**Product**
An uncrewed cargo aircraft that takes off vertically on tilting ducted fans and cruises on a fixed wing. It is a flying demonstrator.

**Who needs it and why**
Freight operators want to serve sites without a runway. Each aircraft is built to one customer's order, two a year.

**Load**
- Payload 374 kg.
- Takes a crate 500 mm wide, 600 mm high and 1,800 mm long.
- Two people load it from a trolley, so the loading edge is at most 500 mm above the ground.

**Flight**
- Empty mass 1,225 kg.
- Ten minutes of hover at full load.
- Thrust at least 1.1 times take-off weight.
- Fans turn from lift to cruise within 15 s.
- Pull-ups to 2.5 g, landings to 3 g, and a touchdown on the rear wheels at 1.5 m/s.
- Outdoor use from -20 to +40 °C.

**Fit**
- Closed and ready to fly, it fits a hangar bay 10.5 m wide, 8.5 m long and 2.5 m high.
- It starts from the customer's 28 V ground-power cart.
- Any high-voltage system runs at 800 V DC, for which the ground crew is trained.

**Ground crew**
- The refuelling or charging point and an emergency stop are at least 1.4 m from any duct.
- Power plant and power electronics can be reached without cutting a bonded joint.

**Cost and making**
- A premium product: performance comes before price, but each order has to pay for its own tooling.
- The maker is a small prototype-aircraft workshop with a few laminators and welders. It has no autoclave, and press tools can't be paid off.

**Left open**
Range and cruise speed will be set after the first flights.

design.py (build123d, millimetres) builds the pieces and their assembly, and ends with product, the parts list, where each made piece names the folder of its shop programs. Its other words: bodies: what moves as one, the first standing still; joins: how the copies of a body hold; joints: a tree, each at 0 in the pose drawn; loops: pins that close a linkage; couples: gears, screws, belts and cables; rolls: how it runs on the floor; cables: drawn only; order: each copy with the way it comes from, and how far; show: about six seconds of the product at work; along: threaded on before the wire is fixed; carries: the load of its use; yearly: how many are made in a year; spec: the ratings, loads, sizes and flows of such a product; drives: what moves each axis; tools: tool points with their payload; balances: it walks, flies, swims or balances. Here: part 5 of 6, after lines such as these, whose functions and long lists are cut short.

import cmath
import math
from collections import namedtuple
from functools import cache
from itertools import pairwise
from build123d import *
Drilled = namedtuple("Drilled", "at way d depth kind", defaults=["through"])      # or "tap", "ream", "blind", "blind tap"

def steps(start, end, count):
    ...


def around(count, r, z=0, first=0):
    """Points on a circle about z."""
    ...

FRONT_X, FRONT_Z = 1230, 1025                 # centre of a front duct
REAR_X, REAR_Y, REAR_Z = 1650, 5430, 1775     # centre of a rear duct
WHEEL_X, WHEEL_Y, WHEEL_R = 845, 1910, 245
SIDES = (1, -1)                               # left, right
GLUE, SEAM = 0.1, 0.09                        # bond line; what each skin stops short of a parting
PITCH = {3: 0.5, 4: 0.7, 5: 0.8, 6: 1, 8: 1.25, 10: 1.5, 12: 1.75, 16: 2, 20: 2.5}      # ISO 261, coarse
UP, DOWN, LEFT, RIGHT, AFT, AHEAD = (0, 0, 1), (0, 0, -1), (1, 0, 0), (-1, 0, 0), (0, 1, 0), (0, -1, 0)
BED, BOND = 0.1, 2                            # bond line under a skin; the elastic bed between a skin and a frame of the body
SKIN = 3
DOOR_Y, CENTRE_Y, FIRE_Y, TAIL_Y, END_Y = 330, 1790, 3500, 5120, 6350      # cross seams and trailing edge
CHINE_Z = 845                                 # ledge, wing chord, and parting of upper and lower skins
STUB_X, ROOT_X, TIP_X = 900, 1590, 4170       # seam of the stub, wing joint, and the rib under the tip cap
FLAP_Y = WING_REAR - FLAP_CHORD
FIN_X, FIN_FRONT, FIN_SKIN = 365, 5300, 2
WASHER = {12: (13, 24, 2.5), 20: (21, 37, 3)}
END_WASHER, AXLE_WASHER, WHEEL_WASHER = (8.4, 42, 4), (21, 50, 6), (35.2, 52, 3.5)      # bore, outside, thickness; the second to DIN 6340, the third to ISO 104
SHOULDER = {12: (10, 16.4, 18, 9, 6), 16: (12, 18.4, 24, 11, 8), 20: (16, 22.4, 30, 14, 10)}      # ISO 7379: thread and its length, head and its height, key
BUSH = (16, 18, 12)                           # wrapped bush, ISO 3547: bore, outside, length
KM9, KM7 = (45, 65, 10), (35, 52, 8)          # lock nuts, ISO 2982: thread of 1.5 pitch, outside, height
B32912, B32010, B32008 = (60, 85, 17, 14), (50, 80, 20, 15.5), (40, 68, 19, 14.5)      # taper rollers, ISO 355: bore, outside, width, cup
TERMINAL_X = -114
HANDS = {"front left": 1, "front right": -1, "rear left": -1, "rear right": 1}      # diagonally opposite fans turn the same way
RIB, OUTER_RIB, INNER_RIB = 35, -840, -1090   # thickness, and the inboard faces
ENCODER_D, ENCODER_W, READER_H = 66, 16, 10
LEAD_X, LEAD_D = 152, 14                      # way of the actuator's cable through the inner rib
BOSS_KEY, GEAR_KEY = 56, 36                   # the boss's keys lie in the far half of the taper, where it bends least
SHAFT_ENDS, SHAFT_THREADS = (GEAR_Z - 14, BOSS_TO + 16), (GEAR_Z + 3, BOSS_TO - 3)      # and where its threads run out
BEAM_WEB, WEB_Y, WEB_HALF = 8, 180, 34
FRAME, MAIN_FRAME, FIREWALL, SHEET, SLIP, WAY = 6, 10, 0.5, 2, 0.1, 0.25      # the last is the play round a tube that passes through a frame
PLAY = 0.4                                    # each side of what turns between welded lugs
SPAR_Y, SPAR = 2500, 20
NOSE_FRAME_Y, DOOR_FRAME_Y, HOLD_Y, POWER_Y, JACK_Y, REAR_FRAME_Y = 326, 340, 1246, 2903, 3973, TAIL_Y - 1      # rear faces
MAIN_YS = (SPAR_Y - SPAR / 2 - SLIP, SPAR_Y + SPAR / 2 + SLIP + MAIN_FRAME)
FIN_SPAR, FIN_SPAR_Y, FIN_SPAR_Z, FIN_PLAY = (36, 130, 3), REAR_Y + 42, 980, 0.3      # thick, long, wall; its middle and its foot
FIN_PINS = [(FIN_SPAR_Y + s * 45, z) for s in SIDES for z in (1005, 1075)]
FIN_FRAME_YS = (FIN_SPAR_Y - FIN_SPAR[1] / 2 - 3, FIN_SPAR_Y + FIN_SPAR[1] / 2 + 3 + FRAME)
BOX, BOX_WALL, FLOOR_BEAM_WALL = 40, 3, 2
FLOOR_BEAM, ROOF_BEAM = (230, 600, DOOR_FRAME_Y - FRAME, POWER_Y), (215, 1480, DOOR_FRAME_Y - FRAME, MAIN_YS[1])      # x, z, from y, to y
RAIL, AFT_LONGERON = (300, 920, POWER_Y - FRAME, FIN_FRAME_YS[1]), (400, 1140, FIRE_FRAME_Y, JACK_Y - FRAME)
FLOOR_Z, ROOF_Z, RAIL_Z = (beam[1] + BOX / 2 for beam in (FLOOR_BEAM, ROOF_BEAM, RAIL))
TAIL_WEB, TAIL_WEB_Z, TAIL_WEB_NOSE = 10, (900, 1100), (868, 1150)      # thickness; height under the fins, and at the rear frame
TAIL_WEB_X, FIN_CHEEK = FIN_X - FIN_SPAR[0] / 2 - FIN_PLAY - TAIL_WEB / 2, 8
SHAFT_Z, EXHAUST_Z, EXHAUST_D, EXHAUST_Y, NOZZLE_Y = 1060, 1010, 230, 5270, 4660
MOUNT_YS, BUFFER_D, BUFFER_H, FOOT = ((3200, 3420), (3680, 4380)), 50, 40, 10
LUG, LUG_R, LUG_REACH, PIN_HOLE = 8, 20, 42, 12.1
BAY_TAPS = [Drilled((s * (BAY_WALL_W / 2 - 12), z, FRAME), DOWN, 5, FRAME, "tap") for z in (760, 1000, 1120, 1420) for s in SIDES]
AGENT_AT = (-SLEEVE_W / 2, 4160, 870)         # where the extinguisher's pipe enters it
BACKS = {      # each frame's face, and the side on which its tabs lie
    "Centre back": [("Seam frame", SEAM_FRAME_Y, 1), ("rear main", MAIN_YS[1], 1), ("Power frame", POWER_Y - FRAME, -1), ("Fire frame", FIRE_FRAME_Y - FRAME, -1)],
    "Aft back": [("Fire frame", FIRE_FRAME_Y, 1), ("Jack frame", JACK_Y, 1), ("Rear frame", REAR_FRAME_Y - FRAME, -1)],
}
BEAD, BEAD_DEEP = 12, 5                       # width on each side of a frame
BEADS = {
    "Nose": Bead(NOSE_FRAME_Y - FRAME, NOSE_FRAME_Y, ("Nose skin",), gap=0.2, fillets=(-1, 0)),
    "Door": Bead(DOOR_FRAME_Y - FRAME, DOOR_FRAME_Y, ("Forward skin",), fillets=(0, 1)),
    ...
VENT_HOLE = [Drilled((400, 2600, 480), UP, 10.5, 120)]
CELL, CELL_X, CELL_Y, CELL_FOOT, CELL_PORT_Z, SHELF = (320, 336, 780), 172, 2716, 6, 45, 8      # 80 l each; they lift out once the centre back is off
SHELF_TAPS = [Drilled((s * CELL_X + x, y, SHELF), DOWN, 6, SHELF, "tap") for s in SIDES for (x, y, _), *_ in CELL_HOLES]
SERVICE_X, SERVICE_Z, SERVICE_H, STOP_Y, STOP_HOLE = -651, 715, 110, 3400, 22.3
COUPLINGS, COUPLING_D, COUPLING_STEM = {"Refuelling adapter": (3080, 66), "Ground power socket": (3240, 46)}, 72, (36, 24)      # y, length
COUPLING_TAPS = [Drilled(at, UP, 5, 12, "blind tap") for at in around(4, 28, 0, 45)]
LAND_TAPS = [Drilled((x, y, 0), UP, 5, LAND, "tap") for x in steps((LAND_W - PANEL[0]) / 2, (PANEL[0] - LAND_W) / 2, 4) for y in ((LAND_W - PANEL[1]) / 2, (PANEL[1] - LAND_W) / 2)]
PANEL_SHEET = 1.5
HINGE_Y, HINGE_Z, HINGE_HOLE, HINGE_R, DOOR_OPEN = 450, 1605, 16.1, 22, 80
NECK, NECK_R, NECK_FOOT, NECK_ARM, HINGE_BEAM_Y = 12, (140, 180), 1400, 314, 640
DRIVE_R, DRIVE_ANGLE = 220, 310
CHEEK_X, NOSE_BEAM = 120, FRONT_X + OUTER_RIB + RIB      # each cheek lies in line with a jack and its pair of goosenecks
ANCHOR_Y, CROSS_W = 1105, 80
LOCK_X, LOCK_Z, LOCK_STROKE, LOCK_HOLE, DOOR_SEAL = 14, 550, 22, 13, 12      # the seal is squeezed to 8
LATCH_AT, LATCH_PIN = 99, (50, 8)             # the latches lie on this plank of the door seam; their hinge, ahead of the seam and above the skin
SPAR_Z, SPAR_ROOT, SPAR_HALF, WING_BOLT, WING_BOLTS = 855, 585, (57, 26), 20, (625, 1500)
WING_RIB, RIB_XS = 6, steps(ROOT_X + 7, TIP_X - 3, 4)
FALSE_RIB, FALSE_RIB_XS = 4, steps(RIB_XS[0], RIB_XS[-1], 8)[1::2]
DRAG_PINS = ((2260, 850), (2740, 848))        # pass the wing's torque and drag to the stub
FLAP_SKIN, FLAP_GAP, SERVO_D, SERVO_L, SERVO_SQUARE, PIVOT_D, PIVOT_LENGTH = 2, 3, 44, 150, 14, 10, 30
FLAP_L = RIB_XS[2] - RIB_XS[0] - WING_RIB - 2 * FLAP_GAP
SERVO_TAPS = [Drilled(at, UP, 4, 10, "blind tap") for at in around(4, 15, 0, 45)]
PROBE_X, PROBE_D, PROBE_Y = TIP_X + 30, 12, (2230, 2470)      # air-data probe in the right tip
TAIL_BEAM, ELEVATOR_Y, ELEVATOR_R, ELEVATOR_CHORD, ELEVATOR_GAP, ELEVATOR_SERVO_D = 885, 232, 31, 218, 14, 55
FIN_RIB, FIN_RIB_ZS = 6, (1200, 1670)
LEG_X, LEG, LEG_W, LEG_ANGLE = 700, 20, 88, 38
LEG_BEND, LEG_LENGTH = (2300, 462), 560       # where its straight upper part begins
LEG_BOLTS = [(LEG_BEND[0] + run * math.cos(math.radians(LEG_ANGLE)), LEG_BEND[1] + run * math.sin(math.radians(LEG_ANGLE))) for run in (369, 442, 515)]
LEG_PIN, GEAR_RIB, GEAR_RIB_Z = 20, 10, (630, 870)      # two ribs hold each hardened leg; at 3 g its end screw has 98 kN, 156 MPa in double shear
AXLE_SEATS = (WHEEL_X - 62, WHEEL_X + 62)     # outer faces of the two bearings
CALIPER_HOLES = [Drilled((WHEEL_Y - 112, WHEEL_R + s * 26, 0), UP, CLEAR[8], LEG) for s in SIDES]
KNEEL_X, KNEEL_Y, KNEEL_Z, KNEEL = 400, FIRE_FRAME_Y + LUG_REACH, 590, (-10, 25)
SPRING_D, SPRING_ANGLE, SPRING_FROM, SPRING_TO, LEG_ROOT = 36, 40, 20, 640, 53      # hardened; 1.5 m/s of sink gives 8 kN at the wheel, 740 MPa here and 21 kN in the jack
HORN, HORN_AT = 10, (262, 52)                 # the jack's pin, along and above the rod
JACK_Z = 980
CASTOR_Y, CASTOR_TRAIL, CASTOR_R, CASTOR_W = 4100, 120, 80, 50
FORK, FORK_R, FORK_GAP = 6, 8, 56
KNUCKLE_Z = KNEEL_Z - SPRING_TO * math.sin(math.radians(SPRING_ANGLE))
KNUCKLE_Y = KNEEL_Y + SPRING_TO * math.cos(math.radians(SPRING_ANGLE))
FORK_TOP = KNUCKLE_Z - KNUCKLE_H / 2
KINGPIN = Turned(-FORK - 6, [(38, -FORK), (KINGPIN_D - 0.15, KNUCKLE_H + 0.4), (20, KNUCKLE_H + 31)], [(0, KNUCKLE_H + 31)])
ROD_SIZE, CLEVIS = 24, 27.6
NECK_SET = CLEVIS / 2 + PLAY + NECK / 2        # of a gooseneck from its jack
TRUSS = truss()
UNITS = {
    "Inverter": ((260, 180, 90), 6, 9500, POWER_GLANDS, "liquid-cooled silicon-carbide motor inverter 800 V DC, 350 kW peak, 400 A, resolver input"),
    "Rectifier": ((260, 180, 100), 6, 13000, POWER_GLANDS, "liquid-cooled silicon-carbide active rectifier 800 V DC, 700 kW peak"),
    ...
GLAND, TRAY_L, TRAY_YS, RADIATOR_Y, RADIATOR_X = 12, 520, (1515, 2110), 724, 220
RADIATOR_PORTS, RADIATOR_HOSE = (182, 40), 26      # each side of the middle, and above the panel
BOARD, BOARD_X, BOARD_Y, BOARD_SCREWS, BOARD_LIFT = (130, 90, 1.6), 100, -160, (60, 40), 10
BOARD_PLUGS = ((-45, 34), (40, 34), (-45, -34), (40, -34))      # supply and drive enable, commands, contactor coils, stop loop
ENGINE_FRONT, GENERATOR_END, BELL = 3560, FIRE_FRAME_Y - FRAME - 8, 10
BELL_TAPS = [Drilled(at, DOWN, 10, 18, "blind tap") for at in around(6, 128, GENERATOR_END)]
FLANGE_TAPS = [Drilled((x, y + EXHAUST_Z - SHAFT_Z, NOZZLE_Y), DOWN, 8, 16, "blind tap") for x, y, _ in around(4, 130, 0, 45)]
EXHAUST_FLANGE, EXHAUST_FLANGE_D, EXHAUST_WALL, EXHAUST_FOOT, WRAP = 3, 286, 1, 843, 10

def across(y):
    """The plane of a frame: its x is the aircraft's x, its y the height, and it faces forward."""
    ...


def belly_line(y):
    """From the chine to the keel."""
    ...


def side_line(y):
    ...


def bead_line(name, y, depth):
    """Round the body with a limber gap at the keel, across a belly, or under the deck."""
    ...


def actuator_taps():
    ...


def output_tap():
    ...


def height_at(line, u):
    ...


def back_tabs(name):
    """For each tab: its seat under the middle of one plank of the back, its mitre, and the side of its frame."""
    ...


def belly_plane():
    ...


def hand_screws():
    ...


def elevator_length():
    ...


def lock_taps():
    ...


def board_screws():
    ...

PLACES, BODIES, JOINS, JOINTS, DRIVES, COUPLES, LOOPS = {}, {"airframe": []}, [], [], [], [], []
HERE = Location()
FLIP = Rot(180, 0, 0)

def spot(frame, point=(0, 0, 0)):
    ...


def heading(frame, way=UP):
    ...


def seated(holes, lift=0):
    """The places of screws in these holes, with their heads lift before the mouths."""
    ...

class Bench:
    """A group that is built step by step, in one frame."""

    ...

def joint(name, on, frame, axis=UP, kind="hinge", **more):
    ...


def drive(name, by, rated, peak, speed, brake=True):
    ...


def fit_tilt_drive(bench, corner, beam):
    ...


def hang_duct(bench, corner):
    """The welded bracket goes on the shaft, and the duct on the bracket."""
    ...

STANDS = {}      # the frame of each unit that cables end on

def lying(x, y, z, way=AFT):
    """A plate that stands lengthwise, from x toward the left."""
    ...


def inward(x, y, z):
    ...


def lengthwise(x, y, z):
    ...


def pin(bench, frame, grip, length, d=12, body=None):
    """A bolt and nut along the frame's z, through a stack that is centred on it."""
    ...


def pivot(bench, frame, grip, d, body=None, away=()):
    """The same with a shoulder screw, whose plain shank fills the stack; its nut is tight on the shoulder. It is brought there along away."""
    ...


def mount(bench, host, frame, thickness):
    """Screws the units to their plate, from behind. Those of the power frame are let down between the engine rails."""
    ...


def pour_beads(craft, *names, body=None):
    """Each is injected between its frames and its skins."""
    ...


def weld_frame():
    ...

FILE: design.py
def fit_equipment(craft, parts):
    mount(craft, "Power frame", lengthwise(0, POWER_Y, 0), FRAME)
    mount(craft, "Jack frame", lengthwise(0, JACK_Y, 0), FRAME)
    mount(craft, "Rear fin frame", lengthwise(0, FIN_FRAME_YS[1], 0), FRAME)
    feet = [Pos(s * RAIL[0], y, RAIL_Z) for pair in MOUNT_YS for y in pair for s in SIDES]
    craft.put("Engine mount", feet, 20)
    craft.put("Screw M10x12", [foot * Pos(0, 0, -BOX_WALL) * FLIP for foot in feet], 60)
    shaft = lengthwise(0, 0, SHAFT_Z)
    craft.step(craft.add("Generator", shaft), (0, 0, 900))
    craft.step(craft.add("Turboshaft", shaft), (0, 70, 0), (0, 0, 900))
    for seat in seated(BELL_TAPS, BELL):
        craft.step(craft.add("Screw M10x25", shaft * seat), (0, 32, 0), (0, 0, math.copysign(600, seat.position.Y + 1)))
    craft.put("Screw M10x20", [foot * Pos(0, 0, BUFFER_H + FOOT) for foot in feet], 22)
    exhaust = Bench("exhaust", "airframe")
    flange = exhaust.put("Exhaust flange", lengthwise(0, NOZZLE_Y, EXHAUST_Z))
    pipe = exhaust.put("Exhaust pipe", Plane((0, NOZZLE_Y + EXHAUST_FLANGE, EXHAUST_Z), x_dir=UP, z_dir=AFT).location, 20, weld=flange)
    outlet = exhaust.put("Exhaust outlet", Plane((0, EXHAUST_Y, EXHAUST_FOOT), x_dir=AFT, z_dir=UP).location, -200, weld=pipe)
    exhaust.steps.append({"put": exhaust.add("Exhaust wrap", Pos(0, EXHAUST_Y, EXHAUST_Z), tie=pipe + outlet), "in_place": "wound"})
    craft.take(exhaust, (0, 0, 500))
    for seat in seated(FLANGE_TAPS, EXHAUST_FLANGE):
        craft.step(craft.add("Screw M8x16", shaft * seat), (0, 20, 0), (0, 0, math.copysign(400, seat.position.Y)))
    wall = across(JACK_Y - FRAME).location
    for name, way in (("Lower bay wall", -700), ("Upper bay wall", 500)):
        craft.step(craft.add(name, wall), (0, 0, way))
    craft.put("Screw M5x6", [across(JACK_Y).location * seat for seat in seated(BAY_TAPS, FIREWALL)], 10)
    craft.steps.append({"put": craft.add("Fire sleeve", glue=parts["Jack frame"] + parts["Rear frame"]), "in_place": "wound"})
    shelf = Pos(0, CELL_Y, FLOOR_Z)
    craft.step(craft.add("Tank shelf", shelf, glue=parts["floor"]), (0, 0, 500))
    craft.put("Fuel cell", [shelf * Pos(s * CELL_X, 0, SHELF) for s in SIDES], 1200)
    craft.put("Screw M6x16", [shelf * seat for seat in seated(SHELF_TAPS, CELL_FOOT)], 20)
    for name, (y, _) in COUPLINGS.items():
        place = inward(SERVICE_X, y, SERVICE_Z) * FLIP
        craft.put(name, place, 40)
        craft.put("Screw M5x16", [place * seat for seat in seated(COUPLING_TAPS, FRAME)], 18)
    craft.step(craft.add("Cargo floor", Pos(0, (MAIN_YS[0] - MAIN_FRAME + DOOR_FRAME_Y) / 2, FLOOR_Z), glue=parts["floor"]), (0, 0, 10), (0, -2200, 0))
    for name, y in zip(("Avionics tray", "Supply tray"), TRAY_YS):
        tray = Bench(name.lower(), "airframe", Pos(0, y, ROOF_Z))
        tray.put(name, glue=parts["roof"])
        mount(tray, name, Pos(0, 0, SHEET), SHEET)
        if name == "Avionics tray":
            boards = [Pos(s * BOARD_X, BOARD_Y, SHEET) for s in SIDES]
            posts = [board * Pos(x, y, 0) for board in boards for x, y in board_screws()]
            tray.put("Board spacer", posts, 10)
            tray.put("Screw M3x6", [post * Pos(0, 0, -SHEET) * FLIP for post in posts], 10)
            tray.put("Stop board", [board * Pos(0, 0, BOARD_LIFT) for board in boards], 10)
            tray.put("Screw M3x6", [post * Pos(0, 0, BOARD_LIFT + BOARD[2]) for post in posts], 10)
        craft.take(tray, (0, 0, 350))


def fit_jack(bench, name, kind, anchor, eye, moved, stroke, path, after=None):
    """A screw jack from an anchor on the airframe to an eye on the moved body."""
    frame = Plane(anchor, x_dir=LEFT, z_dir=Vector(eye) - Vector(anchor)).location
    case, rod = f"{name} jack", f"{name} stroke"
    pair = bench.step(bench.add(kind, frame, case) + bench.add(f"{kind} rod", frame * Pos(0, 0, math.dist(anchor, eye)), rod), *path)
    pivot(bench, inward(*anchor) * Rot(180 * (kind == "Door jack"), 0, 0), CLEVIS + 2 * (PLAY + LUG), 12)
    joint(case, "airframe", frame, LEFT, range=[-20, 20])
    joint(rod, case, frame, kind="slide", range=[round(length - math.dist(anchor, eye), 1) for length in stroke], **(after or {}))
    LOOPS.append({"between": [rod, moved], "at": list(eye), "axis": list(LEFT)})
    drive(rod, pair, 12000, 15000, 10)
    STANDS[name] = frame


def swung(hinge, arm, angle):
    """The end of an arm (a complex y, z) that has turned about -x."""
    end = arm * cmath.rect(1, -math.radians(angle))
    return hinge[0], hinge[1] + end.real, hinge[2] + end.imag


def latch_frame(s):
    (a, b), ahead, behind = side_line(DOOR_Y)[LATCH_AT:LATCH_AT + 2], side_line(DOOR_Y - 20)[LATCH_AT], side_line(DOOR_Y + 20)[LATCH_AT]
    run = Vector(s * (behind - ahead).real, 40, (behind - ahead).imag)
    normal = Vector(s * (b - a).real, 0, (b - a).imag).cross(run) * s
    return Plane((s * (a + b).real / 2, DOOR_Y, (a + b).imag / 2), x_dir=-run, z_dir=normal).offset(GLUE).location


def build_nose():
    nose = Bench("nose", "nose door")
    beam = nose.put("Nose beam", lying(0, 0, FRONT_Z))
    nose.put("Nose beam web", across(WEB_Y + BEAM_WEB).location * Pos(0, FRONT_Z, 0), -30, weld=beam)
    keel = nose.put("Nose keel", lying(-FRAME / 2, 0, FRONT_Z), 450, weld=beam)
    cheeks = [copy for s in SIDES for copy in nose.put("Nose cheek", lying(s * CHEEK_X - FRAME / 2, 0, FRONT_Z), s * 330, weld=beam)]
    frame = nose.put("Nose frame", across(NOSE_FRAME_Y).location, -20, weld=cheeks + keel)
    for s in SIDES:
        for side in SIDES:
            eye = lying(s * CHEEK_X + side * NECK_SET - NECK / 2, HINGE_Y, HINGE_Z)
            nose.put("Bush", eye, 14 * side, press=nose.step(nose.add("Gooseneck", eye, weld=frame), (0, 20, 0)))
        nose.step(nose.add("Lock tongue", lying(s * LOCK_X - LUG / 2, NOSE_FRAME_Y + LUG_REACH, LOCK_Z), weld=frame), (0, 20, 0))
    mount(nose, "Nose frame", across(NOSE_FRAME_Y - FRAME).location, FRAME)
    for side in ("left", "right"):
        fit_tilt_drive(nose, f"front {side}", beam)
    return nose

def hang_nose(craft, parts):
    hinge, arm = (0, HINGE_Y, HINGE_Z), cmath.rect(DRIVE_R, math.radians(DRIVE_ANGLE))
    craft.put("Door seal", across(DOOR_FRAME_Y - FRAME).location, 20, glue=parts["Door frame"])
    unlocked = {"after": {f"{side} {name}": value for side in ("left", "right") for name, value in (("lock", LOCK_STROKE), ("latch", 60))}}
    joint("nose door", "airframe", lying(*hinge), DOWN, range=[0, DOOR_OPEN], holds_by=["Door jack-1", "Door jack rod-1"], **unlocked)      # and by the second jack
    for s, side in zip(SIDES, ("left", "right")):
        anchor, (shut, raised) = (s * CHEEK_X, ANCHOR_Y, ROOF_BEAM[1]), (swung((s * CHEEK_X, HINGE_Y, HINGE_Z), arm, a) for a in (0, DOOR_OPEN))
        fit_jack(craft, f"{side} door", "Door jack", anchor, shut, "nose door", [math.dist(anchor, eye) for eye in (shut, raised)], [(0, 0, -300), (0, -1000, 0)], unlocked)
    craft.take(build_nose(), (0, -20, 0), (0, 0, -105), (0, -500, 0))
    craft.steps[-1]["turn"] = {"at": list(hinge), "axis": list(RIGHT), "angle": 12}
    for s in SIDES:
        pivot(craft, inward(s * CHEEK_X, HINGE_Y, HINGE_Z) * FLIP, 2 * (NECK_SET + PLAY + LUG) + NECK, BUSH[0])
        pivot(craft, inward(*swung((s * CHEEK_X, HINGE_Y, HINGE_Z), arm, 0)), 2 * NECK_SET + NECK, 12, "nose door", [(0, 0, -150), (s * 500, 0, 0)])
    for s, side in zip(SIDES, ("left", "right")):
        frame, name = Plane((s * LOCK_X, DOOR_FRAME_Y, LOCK_Z), x_dir=(s, 0, 0), z_dir=AFT).location, f"{side} lock"
        bolt = inward(s * LOCK_X, NOSE_FRAME_Y + LUG_REACH, LOCK_Z) * FLIP
        pair = craft.step(craft.add("Door lock", frame) + craft.add("Door lock pin", bolt, name), (s * 25, 0, 0), (0, 100, 0))
        craft.put("Screw M5x14", [frame * seat for seat in seated(lock_taps(), FRAME)], 80)
        joint(name, "airframe", bolt, kind="slide", range=[0, LOCK_STROKE])
        drive(name, pair, 300, 500, 15)
    skins = []
    for s, side in zip(SIDES, ("left", "right")):
        skins += craft.step(craft.add(f"Nose skin {side}", HERE, "nose door", glue=skins), (s * 700, 0, 0))
        latch = latch_frame(s) * Pos(0, 0, -GLUE)
        base, lever = craft.step(craft.add("Latch base", latch, "nose door", glue=skins[-1:]) + craft.add("Latch lever", latch, f"{side} latch"), heading(latch, (0, 0, 30)))
        joint(f"{side} latch", "nose door", latch * Pos(LATCH_PIN[0], 0, LATCH_PIN[1]), AFT, range=[0, 60], holds_by=[base, lever])
    pour_beads(craft, "Nose", body="nose door")


def fit_main_gear(craft, s, side):
    """Frames are laid out on the left, and turned over for the right."""
    inboard = lying(s * (LEG_X - LEG / 2), 0, 0)
    hub = Plane((0, WHEEL_Y, WHEEL_R), x_dir=AFT, z_dir=(s, 0, 0)).location
    slope = cmath.rect(450, math.radians(LEG_ANGLE))
    craft.step(craft.add("Main leg", lying(s * LEG_X - LEG / 2, 0, 0)), (0, -slope.real, -slope.imag))
    through = lambda points, back: [Drilled(spot(inboard, (y, z, -s * back)), (s, 0, 0), 0, 0) for y, z in points]
    for y, z in LEG_BOLTS:
        pivot(craft, inward(s * LEG_X, y, z) * FLIP, LEG + 2 * GEAR_RIB, LEG_PIN)
    craft.put("Main axle", hub, 70)
    craft.put("Axle washer", hub * Pos(0, 0, LEG_X - LEG / 2) * FLIP, 40)
    craft.put("Nut M20", hub * Pos(0, 0, LEG_X - LEG / 2 - AXLE_WASHER[2]) * FLIP, 40)
    wheel = Bench(f"{side} main wheel", f"{side} main wheel", hub)
    rim = wheel.add("Main wheel")
    tyre = wheel.step(rim + wheel.add("Main tyre", Pos(0, 0, WHEEL_X)))[1:]
    for seat in (Pos(0, 0, AXLE_SEATS[0] + B32008[2]) * FLIP, Pos(0, 0, AXLE_SEATS[1] - B32008[2])):
        wheel.step(wheel.add("Wheel bearing cup", seat, press=rim) + wheel.add("Wheel bearing cone", seat, "airframe"), heading(seat, (0, 0, 90)))
    craft.take(wheel, (s * 220, 0, 0))
    craft.put("Wheel washer", hub * Pos(0, 0, AXLE_SEATS[1]), 60)
    craft.put("Lock nut KM7", hub * Pos(0, 0, AXLE_SEATS[1] + WHEEL_WASHER[2]), 60)
    craft.step(craft.add("Brake caliper", hub), (0, -200, 0))
    craft.screw(8, 35, through([at[:2] for at, *_ in CALIPER_HOLES], 0))
    joint(wheel.body, "airframe", hub * Pos(0, 0, WHEEL_X), (0, 0, s))
    return tyre


def leg_lie(s):
    """A rear leg's hinge, the way of its rod, and the arm of its horn."""
    way = cmath.rect(1, -math.radians(SPRING_ANGLE))
    return (s * KNEEL_X, KNEEL_Y, KNEEL_Z), way, complex(*HORN_AT) * way


def fit_leg_jack(craft, s, side):
    (hinge, _, arm), name, anchor = leg_lie(s), f"{side} kneel", (s * KNEEL_X, JACK_Y - FRAME - LUG_REACH, JACK_Z)
    joint(name, "airframe", lying(*hinge), DOWN, range=list(KNEEL))
    fit_jack(craft, side, "Leg jack", anchor, swung(hinge, arm, 0), name, [math.dist(anchor, swung(hinge, arm, a)) for a in KNEEL], [(0, -70, 0), (0, 0, -700)])


def fit_rear_leg(craft, s, side):
    """It goes in through the belly, to the rod of its jack."""
    (hinge, way, arm), name = leg_lie(s), f"{side} kneel"
    frame = lying(*hinge, (0, way.real, way.imag))
    leg = Bench(f"{side} leg", name)
    rod, welded = leg.put("Leg rod", frame * Plane.YZ.offset(SPRING_FROM).location), {}
    for piece, place, move in (("Leg root", frame * Pos(0, 0, -LEG_ROOT / 2), (-20, 0, 0)), ("Leg horn", frame * Pos(0, 0, -HORN / 2), (0, 20, 0)),
                               ("Knuckle", Pos(s * KNEEL_X, KNUCKLE_Y, KNUCKLE_Z), (20, 0, 0))):
        welded[piece] = leg.step(leg.add(piece, place, weld=rod), heading(frame, move))
    for end in (HERE, FLIP):
        leg.put("Bush", frame * end * Pos(0, 0, LEG_ROOT / 2 - BUSH[2]), 14, press=welded["Leg root"])
    castor = Bench(f"{side} castor", f"{side} castor", Pos(s * KNEEL_X, CASTOR_Y, FORK_TOP))
    castor.put("Kingpin", HERE, -200, weld=castor.put("Castor fork"))
    axle, wheel = lying(0, CASTOR_TRAIL, CASTOR_R - FORK_TOP), f"{side} rear wheel"
    tyre = castor.step(castor.add("Castor wheel", axle, wheel) + castor.add("Castor sleeve", axle * Pos(0, 0, -FORK_GAP / 2)), (0, 150, 0))[:1]
    pin(castor, axle, FORK_GAP + 2 * FORK, 85)
    leg.take(castor, (0, 0, -90))
    top = castor.frame * Pos(0, 0, KINGPIN.outside[1][1])
    for k, piece in enumerate(("Washer 20", "Washer 20", "Nut M20")):      # two washers keep the nut off the thread's run-out
        leg.put(piece, top * Pos(0, 0, k * WASHER[20][2]), 40, castor.body)
    craft.take(leg, heading(frame, (150, 0, 0)))
    pivot(craft, inward(*hinge) * FLIP, LEG_ROOT + 2 * (PLAY + LUG), BUSH[0], away=[(-s * 85, 55, 0), (0, 0, -200)])
    pivot(craft, lying(*swung(hinge, arm, 0)), CLEVIS, 12, name)
    joint(castor.body, name, castor.frame)
    joint(wheel, castor.body, castor.frame * axle)
    return tyre


def build_surface(name, piece, frame, start, length):
    """A control surface in the frame of its servo."""
    surface = Bench(name, name, frame)
    skin = surface.put(piece, Pos(0, 0, start))
    surface.put(f"{piece} drive rib", Pos(0, 0, SERVO_L + 4), -SERVO_L - 20, glue=skin)
    surface.put(f"{piece} pivot rib", Pos(0, 0, start + length - WING_RIB), 20, glue=skin)
    joint(name, "airframe", frame * Pos(0, 0, SERVO_L), (0, 0, heading(frame)[0]), range=[-20, 20])
    return surface


def fit_servo(bench, name, frame, travel, kind="Servo", torques=(30, 50)):
    pair = bench.step(bench.add(kind, frame, "airframe") + bench.add(f"{kind} output", frame, name), heading(frame, (0, 0, travel)))
    drive(name, pair, *torques, 60)


def screw_servo(bench, frame):
    bench.put("Screw M4x14", [frame * seat for seat in seated(SERVO_TAPS, WING_RIB)], 16, "airframe")


def build_wing(s, side):
    wing = Bench(f"{side} wing", "airframe")
    spar = wing.put("Wing spar", Plane((0, SPAR_Y + s * SPAR / 2, 0), x_dir=(s, 0, 0), z_dir=(0, -s, 0)).location)
    ribs = []

    def rib(bench, number):
        x = RIB_XS[number - 1]
        if 1 < number:
            between = FALSE_RIB_XS[number - 2]
            ribs.extend(wing.put(f"False rib {number - 1}", lying(s * between - FALSE_RIB / 2, 0, 0), s * (TIP_X + 20 - between), glue=spar))
        ribs.extend(bench.put(f"Wing rib {number}", lying(s * x - WING_RIB / 2, 0, 0), s * (TIP_X + 20 - x) * (bench is wing), glue=spar))

    def rear_spar(number):
        start = min(s * RIB_XS[number - 1], s * RIB_XS[number + 1]) + WING_RIB / 2 + GLUE
        return wing.step(wing.add("Rear spar", lying(start, 0, 0), glue=ribs[-1:]), (s * 15, 0, 0), (0, 100, 0))

    inner, outer = (Plane((s * (x + way * WING_RIB / 2), FLAP_Y, CHINE_Z), x_dir=AFT, z_dir=(s * way, 0, 0)).location for x, way in ((RIB_XS[0], 1), (RIB_XS[-1], -1)))
    names = f"{side} inner flaperon", f"{side} outer flaperon"
    rib(wing, 1)
    wing.put(f"Dowel {PIVOT_D}x{PIVOT_LENGTH}", [lying(s * (RIB_XS[0] + WING_RIB - PIVOT_LENGTH / 2) - PIVOT_LENGTH / 2, *at) for at in DRAG_PINS], -s * 40, glue=ribs[-1:])
    rib(wing, 2)
    webs = rear_spar(1)
    fit_servo(wing, names[0], inner, 20)
    screw_servo(wing, inner)
    wing.take(build_surface(names[0], "Flaperon", inner, FLAP_GAP, FLAP_L), (s * 200, 0, 0))
    rib(wing, 3)
    wing.put(f"Dowel {PIVOT_D}x{PIVOT_LENGTH}", lying(s * RIB_XS[2] - PIVOT_LENGTH / 2, FLAP_Y, CHINE_Z), s * 40, glue=ribs[-1:])
    rib(wing, 4)
    webs = webs + rear_spar(3)
    wing.take(build_surface(names[1], "Flaperon", outer, FLAP_GAP, FLAP_L), (s * 30, 0, 0), (0, 100, 0))
    end = Bench(f"{side} end rib", "airframe")
    rib(end, 5)
    fit_servo(end, names[1], outer, 20)
    screw_servo(end, outer)
    wing.take(end, (s * 200, 0, 0))
    wing.step(wing.add(f"Wing skin {side}", glue=ribs + webs), (s * (TIP_X - ROOT_X + 20), 0, 0))
    tips = [wing.step(wing.add(f"Tip {name} {side}", glue=ribs[-1:]), (s * 30, 0, 0)) for name in ("front", "rear")]
    if s < 0:
        wing.put("Air data probe", lengthwise(-PROBE_X, PROBE_Y[0], CHINE_Z), -100, glue=tips[0])
    return wing


def build_tail():
    tail = Bench("tail", "airframe")
    beam = tail.put("Tail beam", lying(0, REAR_Y, REAR_Z))
    web = tail.put("Tail beam web", across(REAR_Y + WEB_Y + BEAM_WEB).location * Pos(0, REAR_Z, 0), -30, weld=beam)
    brackets = tail.step(tail.add("Elevator bracket", [lying(s * (TAIL_BEAM - WING_RIB / 2) - WING_RIB / 2, REAR_Y + ELEVATOR_Y, REAR_Z) for s in SIDES], weld=web), (0, 20, 0))
    for s in SIDES:
        spar = tail.put("Fin spar", Pos(s * FIN_X, 0, 0), -120, weld=beam)
        ribs = [copy for name, z in zip(("Fin root rib", "Fin top rib"), FIN_RIB_ZS) for copy in tail.step(tail.add(name, Pos(s * FIN_X, 0, z), glue=spar), (0, 20, 0))]
        left = tail.step(tail.add("Fin skin left", Pos(s * FIN_X, 0, 0), glue=spar + ribs), (60, 0, 0))
        tail.step(tail.add("Fin skin right", Pos(s * FIN_X, 0, 0), glue=spar + ribs + left), (-60, 0, 0))
    for side in ("left", "right"):
        fit_tilt_drive(tail, f"rear {side}", beam)
    frame = Plane((TAIL_BEAM - WING_RIB, REAR_Y + ELEVATOR_Y, REAR_Z), x_dir=AFT, z_dir=RIGHT).location
    elevator = build_surface("elevator", "Elevator", frame, ELEVATOR_GAP, elevator_length())
    fit_servo(elevator, "elevator", HERE, -200, "Elevator servo", (60, 90))
    tail.take(elevator, (0, 100, 0))
    screw_servo(tail, frame)
    tail.put(f"Dowel {PIVOT_D}x{PIVOT_LENGTH}", lying(-TAIL_BEAM, REAR_Y + ELEVATOR_Y, REAR_Z), -40, glue=brackets[1:])
    return tail


def fit_tail(craft):
    """The deck, the tail through it, its pins from below, and then the belly."""
    deck = Bench("deck", "airframe")
    skin = deck.put("Tail deck")
    deck.put("Deck lining", HERE, -20, glue=skin)
    craft.take(deck, (0, 0, 400))
    pour_beads(craft, "Front fin", "Rear fin")
    craft.take(build_tail(), (0, 0, 220))
    grip = TAIL_WEB + FIN_SPAR[0] + 2 * FIN_PLAY + FIN_CHEEK
    for s in SIDES:
        for y, z in FIN_PINS:
            pivot(craft, inward(s * (TAIL_WEB_X - TAIL_WEB / 2 + grip / 2), y, z) * FLIP, grip, 12, away=[(-s * 100, 0, 0), (0, 0, -300)])
    panel = Bench("tail belly", "airframe", belly_plane().location)
    panel.put("Panel land", Pos(0, RADIATOR_Y, 0), 20, glue=panel.put("Tail belly", Pos(0, 0, -SKIN), glue=skin))
    craft.take(panel, (0, 0, -150))


def fit_covers(craft):
    """They come off for service: the radiators' panel, and the two backs, whose gaps are filled with peelable sealant."""
    panel = Bench("radiator panel", "airframe", belly_plane().location * Pos(0, RADIATOR_Y, 0))
    panel.put("Radiator panel", Pos(0, 0, -PANEL_SHEET))
    mount(panel, "Radiator panel", HERE, PANEL_SHEET)
    craft.take(panel, heading(panel.frame, (0, 0, -100)))
    craft.put("Screw M5x8", [panel.frame * seat for seat in seated(LAND_TAPS, PANEL_SHEET)], 10)
    for name in BACKS:
        craft.put(name, HERE, 1000)
        craft.put("Hatch screw M5x12", [tab * Pos(0, 0, SKIN + BED) for tab, *_ in back_tabs(name).values()], 14)


def build_aircraft():
    craft, parts = weld_frame()
    fit_equipment(craft, parts)
    hang_nose(craft, parts)
    sides, tyres = list(zip(SIDES, ("left", "right"))), {}
    for s, side in sides:
        craft.take(build_wing(s, side), (s * (ROOT_X - SPAR_ROOT + 20), 0, 0))
        for x in WING_BOLTS:
            pin(craft, Plane((s * x, SPAR_Y, SPAR_Z), z_dir=AFT).location, MAIN_YS[1] - MAIN_YS[0] + MAIN_FRAME, 70, WING_BOLT)
        fit_leg_jack(craft, s, side)
    craft.put("Centre belly", HERE, -520)
    craft.put("Aft belly", HERE, -400)
    for s, side in sides:
        tyres[f"{side} main wheel"], tyres[f"{side} rear wheel"] = fit_main_gear(craft, s, side), fit_rear_leg(craft, s, side)
    button = inward(SERVICE_X, STOP_Y, SERVICE_Z) * FLIP
    craft.put("Stop button", button, 60)
    craft.put("Stop button nut", button * Pos(0, 0, -FRAME - 6), -20)
    craft.put("Stop button contacts", button, -20)
    halves = []
    for s, side in sides:
        halves += craft.step(craft.add(f"Forward skin {side}", glue=halves), (s * 560, 0, 0), (0, -200, 0), (s * 200, 0, 0))
        bottom = craft.put(f"Stub bottom {side}", HERE, -150, glue=parts["rear main"] + parts["stub", s])
        craft.put(f"Stub top {side}", HERE, 200, glue=parts["rear main"] + parts["stub", s] + bottom)
        craft.put(f"Hand cover {side}", HERE, -30)
        craft.screw(4, 14, [Drilled((s * x, y, z), UP, 0, 0) for (x, y, z), *_ in hand_screws()])
        craft.put("Latch keeper", latch_frame(s), 20, glue=halves[-1:])
    pour_beads(craft, "Door", "Hold", "Seam", "Main", "Power", "Fire", "Jack", "Rear")
    fit_tail(craft)
    fit_covers(craft)
    for corner in HANDS:
        hang_duct(craft, corner)
    for name, (_, output) in ((entry["joint"], entry["by"]) for entry in DRIVES if "servo" in entry["by"][0].lower()):
        JOINS.extend([output, copy, "glue"] for copy in BODIES[name] if "drive rib" in copy)      # retaining compound on the square
    return craft.steps, tyres


ORDER, TYRES = build_aircraft()


# ================================================================ cables and hoses
ORANGE, BLUE, GREY, AMBER = "#e0701c plastic", "#2a55a8 plastic", "black rubber", "stainless steel"
CABLES = []


def single(d, finish=GREY):
    return [(d, finish, 0j)]


def bundle(count, d, finish, r, first=0):
    return [(d, finish, complex(x, y)) for x, y, _ in around(count, r, 0, first)]


# A motor's flying leads: three phases of 50 mm2 and the resolver's lead, 28.5 across with their common braid; the lugs are crimped on once they are threaded
MOTOR_LOOM = bundle(3, 12.5, ORANGE, 7.3) + bundle(3, 6, GREY, 10.6, 60)[2:]
GENERATOR_LOOM, BUS, LINK, CRANKING, CHARGING = bundle(3, 19, ORANGE, 11), bundle(2, 20, ORANGE, 10.1, 90), bundle(2, 13, ORANGE, 6.6), bundle(2, 15, GREY, 7.6), bundle(2, 10, GREY, 5.1)
HOSES, RADIATOR_HOSES = bundle(2, 14, BLUE, 7.1), bundle(2, RADIATOR_HOSE, BLUE, RADIATOR_HOSE / 2 + 0.2, 90)      # bores of 10 and 19
FEED, LEAD, SIGNAL, FUEL_HOSE = single(10), single(6), single(4), single(25)
WAY_LANES = {"loom": (455, 957), "engine": (440, 974), "jack": (472, 974), "radiator": (456, 1002), "feed": (458, 1038), "fire": (440, 1032), "fuel": (442, 1051), "starter": (456, 1076)}
FIN_LANE = FIN_SPAR_Y + 26
DOOR_LOOP = [(250, 1420), (545, 1420), (545, 1570), "airframe", (720, 1660), (880, 1450), (1020, 1660)]      # along the goosenecks, then slack


def out_of(name, host, side, near):
    """From the gland that lies under a point, straight out to that height."""
    (*_, depth), _, _, glands, _ = UNITS[name]
    frame = STANDS[name, host, side]
    at = (frame.inverse() * Pos(*near)).position
    x, y, _ = min(glands, key=lambda gland: math.dist(gland[:2], (at.X, at.Y)))
    return [spot(frame, (x, y, z)) for z in (depth + GLAND, at.Z)]


def cell_gland(y, z):
    return [(CELL_X, CELL_Y + y, height) for height in (FLOOR_Z + SHELF + CELL[2] + GLAND, z)]


def lay(lanes, *route):
    """Cables side by side round the route's corners. A body's name holds for the corners after it."""
    body, corners = "airframe", []
    for item in route:
        body = item if isinstance(item, str) else body
        corners += [] if isinstance(item, str) else [(body, Vector(item))]
    radius = max(3.3 * d + abs(offset) for d, _, offset in lanes)
    ways = [(b - a).normalized() for (_, a), (_, b) in pairwise(corners)]
    aside = next((a.cross(b).cross(a).normalized() for a, b in pairwise(ways) if a.cross(b).length > 0.01), Vector(UP))
    points = [(*corners[0], ways[0], aside)]
    for (body, corner), (before, after) in zip(corners[1:], pairwise(ways)):
        angle = before.get_angle(after)
        if angle < 0.5:
            points.append((body, corner, before, aside))
            continue
        axis = Axis((0, 0, 0), before.cross(after))
        inward = before.rotate(axis, 90) * radius
        centre = corner - before * radius * math.tan(math.radians(angle / 2)) + inward
        points += [(body, centre - inward.rotate(axis, turn), before.rotate(axis, turn), aside.rotate(axis, turn)) for turn in steps(0, angle, math.ceil(angle / 50))]
        aside = points[-1][3]
    points.append((*corners[-1], ways[-1], aside))
    for d, finish, offset in lanes:
        through = [[body, [round(v, 2) for v in at + side * offset.real + way.cross(side) * offset.imag], [round(v, 4) for v in way]] for body, at, way, side in points]
        CABLES.append({"d": d, "finish": finish, "through": through})


def on_side(s):
    """Routes are given for the left side. An end is a unit, its plate and a point over its gland."""
    def route(lanes, *items):
        corners = []
        for item in items:
            if isinstance(item, str):
                corners.append(item)
            elif isinstance(item[0], str):
                name, host, x, y, z = item
                ends = out_of(name, host, s * ((name, host, s) in STANDS), (s * x, y, z))
                corners += ends[::-1] if any(not isinstance(corner, str) for corner in corners) else ends
            else:
                corners.append((s * item[0], *item[1:]))
        lay(lanes, *corners)
    return route


def through_firewall(lane, *ys):
    x, z = WAY_LANES[lane]
    return [(x, y, z) for y in ys]


def over_door(x):
    return [corner if isinstance(corner, str) else (x, *corner) for corner in DOOR_LOOP]


def along_wing(y):
    return [(620, y, 900), (800, y, 875), (1400, y, CHINE_Z + 6), (TIP_X - 200, y, CHINE_Z + 6), (PROBE_X, y, CHINE_Z)]


def up_the_fin(shift, rise):
    """Into the foot of a fin's spar, up behind the motor's loom, and out through its rear port."""
    x, foot = FIN_X + shift, FIN_SPAR_Z - 45
    return [(x, 5590 - shift, 1005), (x, 5590 - shift, foot), (x, FIN_LANE, foot), (x, FIN_LANE, REAR_Z + rise - 5), (FIN_X + 40, FIN_LANE + 10, REAR_Z + rise - 5)]


def wire_side(s, side):
    route, nose, bay, tail, supply = on_side(s), "Nose frame", "Power frame", "Rear fin frame", ("Power unit", "Supply tray")
    front, rear = (lambda z, x=0: (FRONT_X + z, x, FRONT_Z)), (lambda z, x=0: (REAR_X + z, REAR_Y + x, REAR_Z))
    shaft, terminal, reader = (TERMINAL_X, *SHAFT_ENDS[::-1]), (INNER_RIB + RIB + 120, LEAD_X), (INNER_RIB - READER_H, -54)
    spar_foot, radiator = FIN_SPAR_Z - 45, STANDS["Radiator", "Radiator panel", 1]

    # 800 V: generator, rectifier, contactors, inverters, fan motors
    route(GENERATOR_LOOM, (55, 3200, 1269), (55, 3092, 1269), ("Rectifier", bay, 55, 3092, 1120))
    route(BUS, ("Rectifier", bay, 120, 3093, 1120), ("Contactor box", bay, 150, 3093, 1280))
    route(LINK, ("Contactor box", bay, 150, 3122, 1340), ("Inverter", bay, 120, 3122, 780))
    route(LINK, "nose door", ("Inverter", nose, 120, -170, 750), (26, -170, 1160), *over_door(26), (150, 1220, 1620), (150, 2800, 1600), (150, 3075, 1600), ("Contactor box", bay, 150, 3075, 1400))
    route(MOTOR_LOOM, f"front {side} tilt", *map(front, shaft[:2]), "nose door", front(shaft[2] + 5), (22, 0, FRONT_Z), (22, 255, FRONT_Z), (22, 255, 910), (55, 140, 910), ("Inverter", nose, 55, 140, 750))
    route(MOTOR_LOOM, f"rear {side} tilt", *map(rear, shaft[:2]), "airframe", rear(shaft[2]), (FIN_X, REAR_Y, REAR_Z), (FIN_X, FIN_SPAR_Y - 12, spar_foot), (FIN_X + 18, 5330, spar_foot),
          *through_firewall("loom", 5180, 3440), (453, 3300, 690), (55, 3270, 690), ("Inverter", bay, 55, 3110, 780))

    # coolant, fuel and brake fluid
    route(HOSES, "nose door", ("Inverter", nose, 180, -215, 750), (52, -215, 1190), *over_door(52), (182, 1220, 1620), (182, 2800, 1595), (182, 2980, 1595), (390, 3105, 1400), ("Coolant pump", bay, 390, 3105, 1190))
    route(HOSES, ("Coolant pump", bay, 390, 3105, 1140), (290, 3105, 1200), ("Rectifier", bay, 180, 3075, 1120))
    route(HOSES, ("Coolant pump", bay, 390, 3100, 1090), (360, 3100, 850), ("Inverter", bay, 180, 3075, 780))
    route(HOSES, ("Coolant pump", bay, 450, 3300, 1190), (330, 3300, SHAFT_Z), (180, 3300, SHAFT_Z))
    ports = [spot(radiator, (RADIATOR_PORTS[0], -UNITS["Radiator"][0][1] / 2 - GLAND - run, RADIATOR_PORTS[1])) for run in (0, 38)]
    route(RADIATOR_HOSES, *ports, (447, 5580, 950), (452, 5400, 965), *through_firewall("radiator", 5200, 3340), ("Coolant pump", bay, 450, 3140, 1140))
    route(single(10, AMBER), *cell_gland(110, 1495), (265, 2960, 1495), (310, 3140, 1300), (400, 3380, 1100), *through_firewall("fuel", 3440, 3590), (340, 3650, SHAFT_Z), (210, 3650, SHAFT_Z))
    x, y, _ = VENT_HOLE[0].at
    route(FEED, *cell_gland(-110, 1465), (x, y, 1465), (x, y, height_at(belly_line(y), x)))      # vent, overboard
    route(single(6, AMBER), ("Brake unit", bay, 45, 3040, 970), (20, 3040, 640), (380, 3040, 600), (480, 2880, 590), (600, 2700, 578), (680, 2580, 598), (680, 2460, 588), (680, *LEG_BEND), (680, 1980, 330),
          (722, 1800, 350), (722, 1800, WHEEL_R + 42))

    # 28 V and CAN: feeds
    route(FEED, "nose door", ("Zone node", nose, 64, 190, 1272), (74, 170, 1420), *over_door(74)[1:], (78, 1100, 1700), (110, 1220, 1665), (66, 1800, 1665), (*supply, 66, 1886, 1665))
    route(FEED, (*supply, 66, 1958, 1645), (116, 2000, 1645), (112, 2300, 1660), (112, 2880, 1620), (112, 3170, 1470), (495, 3170, 1240), (500, 3170, 900), ("Zone node", bay, 484, 3100, 802))
    route(single(14), (*supply, 22, 1994, 1655), (85, 2250, 1655), (85, 2880, 1620), (85, 3260, 1460), (440, 3350, 1230), *through_firewall("feed", 3380, 5200), (452, 5400, 1025), (452, 5660, 1025),
          ("Zone node", tail, 64, 5660, 1052))
    route(LEAD, (*supply, 22, 1886, 1620), ("Flight computer", "Avionics tray", 100, 1710, 1620))
    route(LEAD, ("Flight computer", "Avionics tray", 100, 1670, 1610), ("Navigation unit" if s > 0 else "Radio", "Avionics tray", 100, 1515, 1610))
    route(single(12), ("Battery", "Supply tray", 90, 2080, 1700), (*supply, 66, 1994, 1700))
    route(LEAD, (*supply, 66, 1922, 1700), (130, 1810, 1650), (128, 1330, 1630), (130, 1220, 1580), (310, 1190, 1570), (335, 1150, 1480), (260, 1050, 1430), (262, 620, 1400), (320, 380, 1320), (425, 365, 1130), (425, 365, 860), (345, 365, 640),
          (305, 365, LOCK_Z), (LOCK_X + 130, 365, LOCK_Z))
    route(single(8), (*supply, 0, 1886 if s > 0 else 1922, 1675 if s > 0 else 1705), (8, 1800, 1675), (8, 1380, 1680), (CHEEK_X - 40, 1230, 1610), f"{side} door jack", *(spot(STANDS["left door"], (0, 60, z)) for z in (-40, 26)))

    # one stop channel: its supply and enable line, its computer's commands, the contactor coils, and its own contact of the button
    top = ROOF_Z + SHEET + BOARD_LIFT + BOARD[2]
    power, commands, coils, loop = ([(BOARD_X + s * (x + 3), TRAY_YS[0] + BOARD_Y + y, z) for z in (top, rise)] for (x, y), rise in zip(BOARD_PLUGS, (1602, 1590, 1545, 1560)))
    route(LEAD, *power, (42, 1460, 1602), (42, 1900, 1602), (*supply, 22, 1922, 1602))
    route(SIGNAL, *commands, (140, 1470, 1590), ("Flight computer", "Avionics tray", 140, 1640, 1590))
    route(LEAD, *coils, (205, 1350, 1545), (205, 2800, 1545), (40, 3050, 1470), ("Contactor box", bay, 40, 3050, 1400))
    lay(SIGNAL, *((s * x, y, z) for x, y, z in (*loop, (216, 1350, 1560), (216, 2940, 1560), (216, 3135, 1410))), (-340, 3140 + 8 * s, 1390), (-340, 3140 + 8 * s, 650 - 5 * s), (-540, STOP_Y - 8 * s, 655 - 5 * s),
        (-560, STOP_Y - 8 * s, SERVICE_Z), (SERVICE_X + 51, STOP_Y - 8 * s, SERVICE_Z))

    # from the nose node
    route(LEAD, "nose door", ("Zone node", nose, 32, 205, 1272), (90, 205, 1235), (240, 225, 1235), (240, 225, 930), (240, 160, 860), ("Inverter", nose, 240, 160, 750))
    route(LEAD, "nose door", ("Zone node", nose, 64, 228, 1228), (62, 228, FRONT_Z), (62, LEAD_X, FRONT_Z), front(*terminal))
    route(SIGNAL, "nose door", ("Zone node", nose, 32, 215, 1228), (48, 215, 1040), (48, 165, 1040), (56, 100, 1060), (56, reader[1], 1060), (70, reader[1], FRONT_Z), front(*reader))

    # from the centre node
    route(LEAD, ("Zone node", bay, 356, 3040, 758), ("Inverter", bay, 240, 3040, 780))
    route(LEAD, ("Zone node", bay, 356, 3045, 802), (345, 3045, 1000), ("Rectifier", bay, 240, 3045, 1120))
    route(LEAD, ("Zone node", bay, 452, 3075, 802), ("Coolant pump", bay, 450, 3075, 1090))
    route(LEAD, ("Zone node", bay, 420, 2990, 802), (420, 2990, 950), (360, 2850, 950), (360, CELL_Y, 1455), *cell_gland(0, 1455)[::-1])
    route(LEAD, ("Zone node", bay, 388, 3150, 802), (415, 3380, 975), *through_firewall("engine", 3450, 3600), (340, 3700, SHAFT_Z), (210, 3700, SHAFT_Z))
    jack = [spot(STANDS["left"], (0, 60, z)) for z in (270, 228)]
    route(LEAD, ("Zone node", bay, 420, 3150, 758), (490, 3260, 800), (490, 3400, 970), *through_firewall("jack", 3470, 3560), (485, 3620, 965), (485, 3720, 700), f"{side} jack", *jack)
    route(LEAD, ("Zone node", bay, 484, 2990, 758), (525, 2990, 800), (535, 2950, 910), (580, FLAP_Y, 905), (800, FLAP_Y, 875), (1400, FLAP_Y, CHINE_Z), (RIB_XS[0] + WING_RIB / 2, FLAP_Y, CHINE_Z))
    route(LEAD, ("Zone node", bay, 452, 3020, 758), (510, 3020, 730), (530, 3020, 920), (590, 2780, 920), *along_wing(2610), (PROBE_X, FLAP_Y, CHINE_Z), (TIP_X - WING_RIB, FLAP_Y, CHINE_Z))

    # from the tail node, up the fin spars
    route(LEAD, ("Zone node", tail, 64, 5630, 1008), *up_the_fin(8, 0), (470, REAR_Y + LEAD_X, REAR_Z), rear(*terminal))
    route(SIGNAL, ("Zone node", tail, 32, 5642, 1008), (200, 5642, 1016), *up_the_fin(0, 10), (440, FIN_LANE, REAR_Z + 32), (440, REAR_Y + reader[1], REAR_Z + 30), (480, REAR_Y + reader[1], REAR_Z), rear(*reader))
    route(FEED, ("Zone node", tail, 32, 5700, 1052), *(spot(radiator, (0, -120, UNITS["Radiator"][0][2] + z)) for z in (45, 0)))

def wire_aircraft():
    for s, side in zip(SIDES, ("left", "right")):
        wire_side(s, side)
    left, right, bay, supply, battery = *map(on_side, SIDES), "Power frame", ("Power unit", "Supply tray"), ("Battery", "Supply tray", 30, 2150, 1695)
    left(single(8, ORANGE), ("Contactor box", bay, 0, 3060, 1400), (0, 3060, 1590), ("Converter", "Supply tray", 0, 2330, 1640))
    left(CHARGING, ("Converter", "Supply tray", 0, 2230, 1700), (0, 2050, 1700), (*supply, 22, 1958, 1700))
    lay(SIGNAL, *(end for s in SIDES for end in out_of("Flight computer", "Avionics tray", s, (s * 60, 1640, 1586))[::s]))
    left(LEAD, ("Zone node", bay, 388, 3020, 758), (330, 3020, 870), (60, 3030, 880), ("Brake unit", bay, 0, 3030, 920))
    left(single(6, AMBER), "nose door", (0, NOSE_FRAME_Y, 1480), (0, 545, 1480), *over_door(0)[2:], (0, ANCHOR_Y + 80, 1640), (0, ANCHOR_Y + 80, ROOF_Z))      # earth braid
    gap, end, lift = REAR_Y + WEB_Y + BEAM_WEB + 7, TAIL_BEAM - WING_RIB - ELEVATOR_GAP / 2, 22
    left(SIGNAL, ("Zone node", "Rear fin frame", 0, 5660, 1008), (200, 5660, 1000), *up_the_fin(-8, -10),
         (FIN_X + 70, gap - 25, REAR_Z), (FIN_X + 100, gap, REAR_Z), (end - 60, gap, REAR_Z), (end, gap, REAR_Z + lift),
         (end, REAR_Y + ELEVATOR_Y - math.sqrt(ELEVATOR_SERVO_D ** 2 / 4 - lift ** 2), REAR_Z + lift))

    # starting and service
    (refuel, _), (socket, _) = COUPLINGS.values()
    stem, port = -SERVICE_X - COUPLING_STEM[1], FLOOR_Z + SHELF + CELL_PORT_Z
    right(CRANKING, battery, (55, 2300, 1685), (55, 2880, 1625), (55, 3330, 1480), (400, 3410, 1290), *through_firewall("starter", 3420, 3605), (310, 3605, 1085), (290, 3535, 1250), (130, 3535, 1250), (130, 3600, 1250))
    left(CRANKING, battery, (55, 2300, 1685), (55, 2880, 1625), (55, 3215, 1400), (-375, 3215, 1250), (-375, 3215, 800), (-555, socket, SERVICE_Z), (-stem, socket, SERVICE_Z))
    right(FUEL_HOSE, (stem, refuel, SERVICE_Z), (535, refuel, SERVICE_Z), (440, 2900, 650), (440, CELL_Y, port), (CELL_X + CELL[0] / 2 - 10, CELL_Y, port))
    lay(FUEL_HOSE, *((s * (CELL_X - CELL[0] / 2 + 10), CELL_Y, port) for s in SIDES))

    # sensors and fire
    right(LEAD, ("Zone node", bay, 388, 3000, 758), (330, 3000, 560), ("Radar altimeter", bay, 0, 3000, 520))
    right(SIGNAL, ("Zone node", bay, 356, 2985, 780), (330, 2985, 830), (330, 2985, 1215), (240, 3040, 1232), (0, 3040, 1235), ("Contactor box", bay, 0, 3040, 1280))
    right(LEAD, ("Zone node", bay, 484, 3005, 780), (528, 3005, 812), (518, 3005, 935), (595, 2760, 935), *along_wing(2590), (PROBE_X, PROBE_Y[1], CHINE_Z))
    right(LEAD, ("Zone node", bay, 388, 3170, 780), (420, 3260, 850), (420, 3400, 1030), *through_firewall("fire", 3460, 4020), (420, 4150, 1020), ("Extinguisher", "Jack frame", 420, 4150, 790))
    x, y, z = AGENT_AT
    right(single(8, AMBER), ("Extinguisher", "Jack frame", 340, y, 790), (340, y, z), (-x - 20, y, z))


wire_aircraft()


# ================================================================ the pieces
AL, AL7, SHEET_AL = "aluminium 6061-T6", "aluminium 7075-T6", "aluminium 5052-H32"
STEEL, ALLOY, CASE_STEEL, STAINLESS = "structural steel S355", "alloy steel 42CrMo4", "case-hardening steel 16MnCr5", "stainless steel 304"
LAMINATE = "fabric"      # carbon or glass cloth in epoxy
BLACK, CARBON, BRIGHT, ZINC = "#1c1d20 paint", "#17181a plastic", "aluminium", "zinc steel"
MADE = [
    (LAMINATE, CARBON, "Nose skin left, Nose skin right, Forward skin left, Forward skin right, Centre back, Centre belly, Aft back, Aft belly, Tail deck, Tail belly, "
     "Stub top left, Stub top right, Stub bottom left, Stub bottom right, Wing skin left, Wing skin right, Rear spar, Wing rib 2, Wing rib 4, "
     "False rib 1, False rib 2, False rib 3, False rib 4, Flaperon, Elevator, Fin skin left, Fin skin right, Fin root rib, Fin top rib, Upper shell, Lower shell, Lip, Former"),
    (LAMINATE, "#5e544e plastic", "Liner"),
    (LAMINATE, "#9aa3ad plastic", "Upper pad, Lower pad"),
    ("PA12", CARBON, "Nose cone, Tail cone, Tip front left, Tip front right, Tip rear left, Tip rear right, Hand cover left, Hand cover right"),
    ("foam", "black foam", "Door seal"),
    ("silicone", "red rubber", "Grommet"),
    ("FR4", "green", "Stop board"),
    (SHEET_AL, BLACK, "Tail beam, Radiator panel"),
    (SHEET_AL, BRIGHT, "Nose beam"),
    (AL, "black anodised aluminium", "Strut hub"),
    (AL, BLACK, "Motor housing, End shield, Tail beam web, Fin spar, Elevator bracket, Outer rib, Flaperon drive rib, Flaperon pivot rib, "
     "Elevator drive rib, Elevator pivot rib"),
    (AL, BRIGHT, "Load ring, Conduit, Conduit seat, Conduit flange, Strut, Strut socket, Strut ring, Post bar, Bearing retainer, Hinge beam, Sill beam, Nose keel, Lock tongue, Leg lug, Jack lug, Square tab, "
     "Mitred tab, Tail web, Fin cheek, Panel land, Inner rib, Rib spacer, Nose beam web, Nose frame, Nose cheek, Gooseneck, Hinge lug, Lug, Door frame, Hold frame, Seam frame, "
     "Main frame, Power frame, Fire frame, Jack frame, Rear frame, Front fin frame, Rear fin frame, Longeron, Roof longeron, Engine rail, Aft longeron, "
     "Anchor beam, Gear rib, Cargo floor, Tank shelf, Avionics tray, Supply tray, Wing rib 1, Wing rib 3, Wing rib 5, Stub nose rib, Stub rear rib, Stub end rib, "
     "Service plate, " + ", ".join(TRUSS)),
    (AL7, "#8c9a62 paint", "Wing spar"),
    (AL7, "black anodised aluminium", "Right-hand blade, Left-hand blade, Clamp ring"),
    (ALLOY, "blackened steel", "Fan shaft"),
    (ALLOY, ZINC, "Tilt shaft, Seal sleeve, Main leg, Main axle, Leg rod"),
    (STEEL, ZINC, "Leg root, Leg horn, Castor fork, Kingpin, Bracket boss, Upper post, Lower post, Upper gusset, Lower gusset, Cross rod, Side rod"),
    (STEEL, BLACK, "Knuckle"),
    (CASE_STEEL, "steel", "Tilt gear, Tilt pinion"),
    (STAINLESS, "stainless steel", "Firewall, Lower bay wall, Upper bay wall, Exhaust pipe, Exhaust outlet, Exhaust flange"),
]


def bought(name, finish, grams, holes=(), **more):
    threads = [{"male": False, "d": d, "pitch": PITCH[d], "from": list(at), "to": list(Vector(at) + Vector(way) * depth)} for at, way, d, depth, _ in holes]
    return {"bought": name, "finish": finish, "grams": grams, **({"threads": threads} if threads else {}), **more}


def lock_nut(name, size, grams):
    return bought(f"lock nut {name}, M{size[0]}x1.5, self-locking", "steel", grams, threads=[{"male": False, "d": size[0], "pitch": 1.5, "from": [0, 0, 0], "to": [0, 0, size[2]]}])


def bead_resin(name):
    front, rear, *_ = BEADS[name]
    run = sum(abs(b - a) for a, b in pairwise(bead_line(name, rear, SKIN + BOND)))
    return bought("two-part polyurethane resin, an elastic structural adhesive for 120 C that is injected in place", "black plastic",
                  round(1.2e-3 * run * (2 * BEAD * BEAD_DEEP + (rear - front) * BOND)), material="resin")


def shoulder_screw(d, length):
    thread, run, head, height, _ = SHOULDER[d]
    grams = round(7.85e-3 * math.pi / 4 * (d * d * length + thread ** 2 * run + 0.8 * head ** 2 * height))
    return bought(f"shoulder screw ISO 7379, {d} x {length}, M{thread}, 12.9", "blackened steel", grams,
                  threads=[{"male": True, "d": thread, "pitch": PITCH[thread], "from": [0, 0, -length], "to": [0, 0, -length - run]}])


FAN_MOTOR = "frameless oil-cooled permanent-magnet motor with its pump and ring cooler, 800 V, 260 kW, 500 Nm, 330 kW and 600 Nm for four minutes, 5300 rpm"
TILT_MOTOR = "brushless servo actuator 28 V 250 W with planetary gearhead 690:1 and power-off brake, 700 Nm, 1030 Nm peak, with end stops on its output that are set and pinned, for 1500 Nm"
DOOR_JACK = "self-locking linear actuator 28 V 300 W, 12 kN, 15 kN peak, stroke 300, with position sensor, end switches and wiper"
LEG_JACK = "self-locking linear actuator 28 V 300 W, 12 kN, 15 kN peak, stroke 160, with a ring-spring shock absorber for 30 kN, position sensor, end switches and wiper"
DOOR_LOCK = "motor-driven lock pin actuator 28 V 20 W, 300 N, 500 N peak, pin 12 mm, stroke 22, with switch"
SERVO = "hinge-line servo actuator 28 V 60 W, 30 Nm, 50 Nm peak, with encoder"
ELEVATOR_SERVO = "dual-channel hinge-line servo actuator 28 V 2 x 60 W, 60 Nm, 90 Nm peak, with two encoders"
MAIN_WHEEL = "aircraft wheel, 6-inch split rim with brake disc and 19 x 7.5 tyre"
CASTOR_WHEEL = "solid elastomer tail wheel 160 x 50 with bearings and spacer sleeve, 900 kg"
STOP = "sealed mushroom emergency-stop switch IP67 for a 22 mm hole, latching, two NC contacts 28 V 10 A"
BOUGHT = {
    "Fan stator": bought(FAN_MOTOR, "copper", 18500), "Fan rotor": bought(FAN_MOTOR, "steel", 11000),
    "Resolver stator": bought("frameless resolver 110 mm", "copper", 420), "Resolver rotor": bought("frameless resolver 110 mm", "steel", 240),
    "Thrust bearing inner ring": bought("double-row angular contact ball bearing 3209-2Z, 45 x 85 x 30.2", "steel", 220),
    "Thrust bearing outer ring": bought("double-row angular contact ball bearing 3209-2Z, 45 x 85 x 30.2", "steel", 410),
    "Top bearing inner ring": {"bought": "BEARING 6205"}, "Top bearing outer ring": {"bought": "BEARING 6205"},
    "Tilt bearing cone": bought("taper roller bearing 32010, 50 x 80 x 20", "steel", 250), "Tilt bearing cup": bought("taper roller bearing 32010, 50 x 80 x 20", "steel", 120),
    "Outer tilt bearing cone": bought("taper roller bearing 32912, 60 x 85 x 17", "steel", 190), "Outer tilt bearing cup": bought("taper roller bearing 32912, 60 x 85 x 17", "steel", 95),
    "Tilt actuator": bought(TILT_MOTOR, "dark grey paint", 7400, actuator_taps()), "Tilt output": bought(TILT_MOTOR, "steel", 1100, output_tap()),
    "Encoder ring": bought("absolute magnetic ring encoder 50 mm, dual channel", "steel", 170),
    "Encoder reader": bought("absolute magnetic ring encoder 50 mm, dual channel", "black plastic", 25),
    "Shaft seal": bought("rotary shaft seal 70 x 85 x 8, type A, NBR", "black rubber", 30, material="rubber NBR"),
    "Lock nut KM9": lock_nut("KM9", KM9, 120), "Lock nut KM7": lock_nut("KM7", KM7, 60),
    **{f"Key {length}": bought(f"parallel key DIN 6885 A 14 x 9 x {length}", "steel", length) for length in (GEAR_KEY, BOSS_KEY)},
    "End washer": bought("shaft end washer 8.4 x 42 x 4, hardened", ZINC, 42), "Axle washer": bought("thick washer DIN 6340 M20, 21 x 50 x 6, hardened", ZINC, 76),
    "Wheel washer": bought("hardened thrust washer 35 x 52 x 3.5", "steel", 32),
    "Bush": bought("wrapped steel bush with PTFE lining ISO 3547, 16 x 18 x 12", "steel", 5),
    "Servo grommet": bought("rubber cable grommet 8 x 26 x 6, EPDM", "black rubber", 4, material="rubber EPDM"),
    "Rib shim": bought("filled epoxy resin, a liquid shim that is cast in place", "grey plastic", 40, material="resin"),
    **{f"{name} bead": bead_resin(name) for name in BEADS},
    **{name: shoulder_screw(*map(int, name.split()[-1].split("x"))) for name in PLACES if name.startswith("Shoulder screw")},
    "Motor cooler": bought(FAN_MOTOR, "black anodised aluminium", 2400),
    "Air data probe": bought("heated pitot-static probe 12 x 240 with its own transducers, 28 V 60 W, CAN", "stainless steel", 180),
    "Elevator servo": bought(ELEVATOR_SERVO, "black anodised aluminium", 1150, SERVO_TAPS), "Elevator servo output": bought(ELEVATOR_SERVO, "steel", 70),
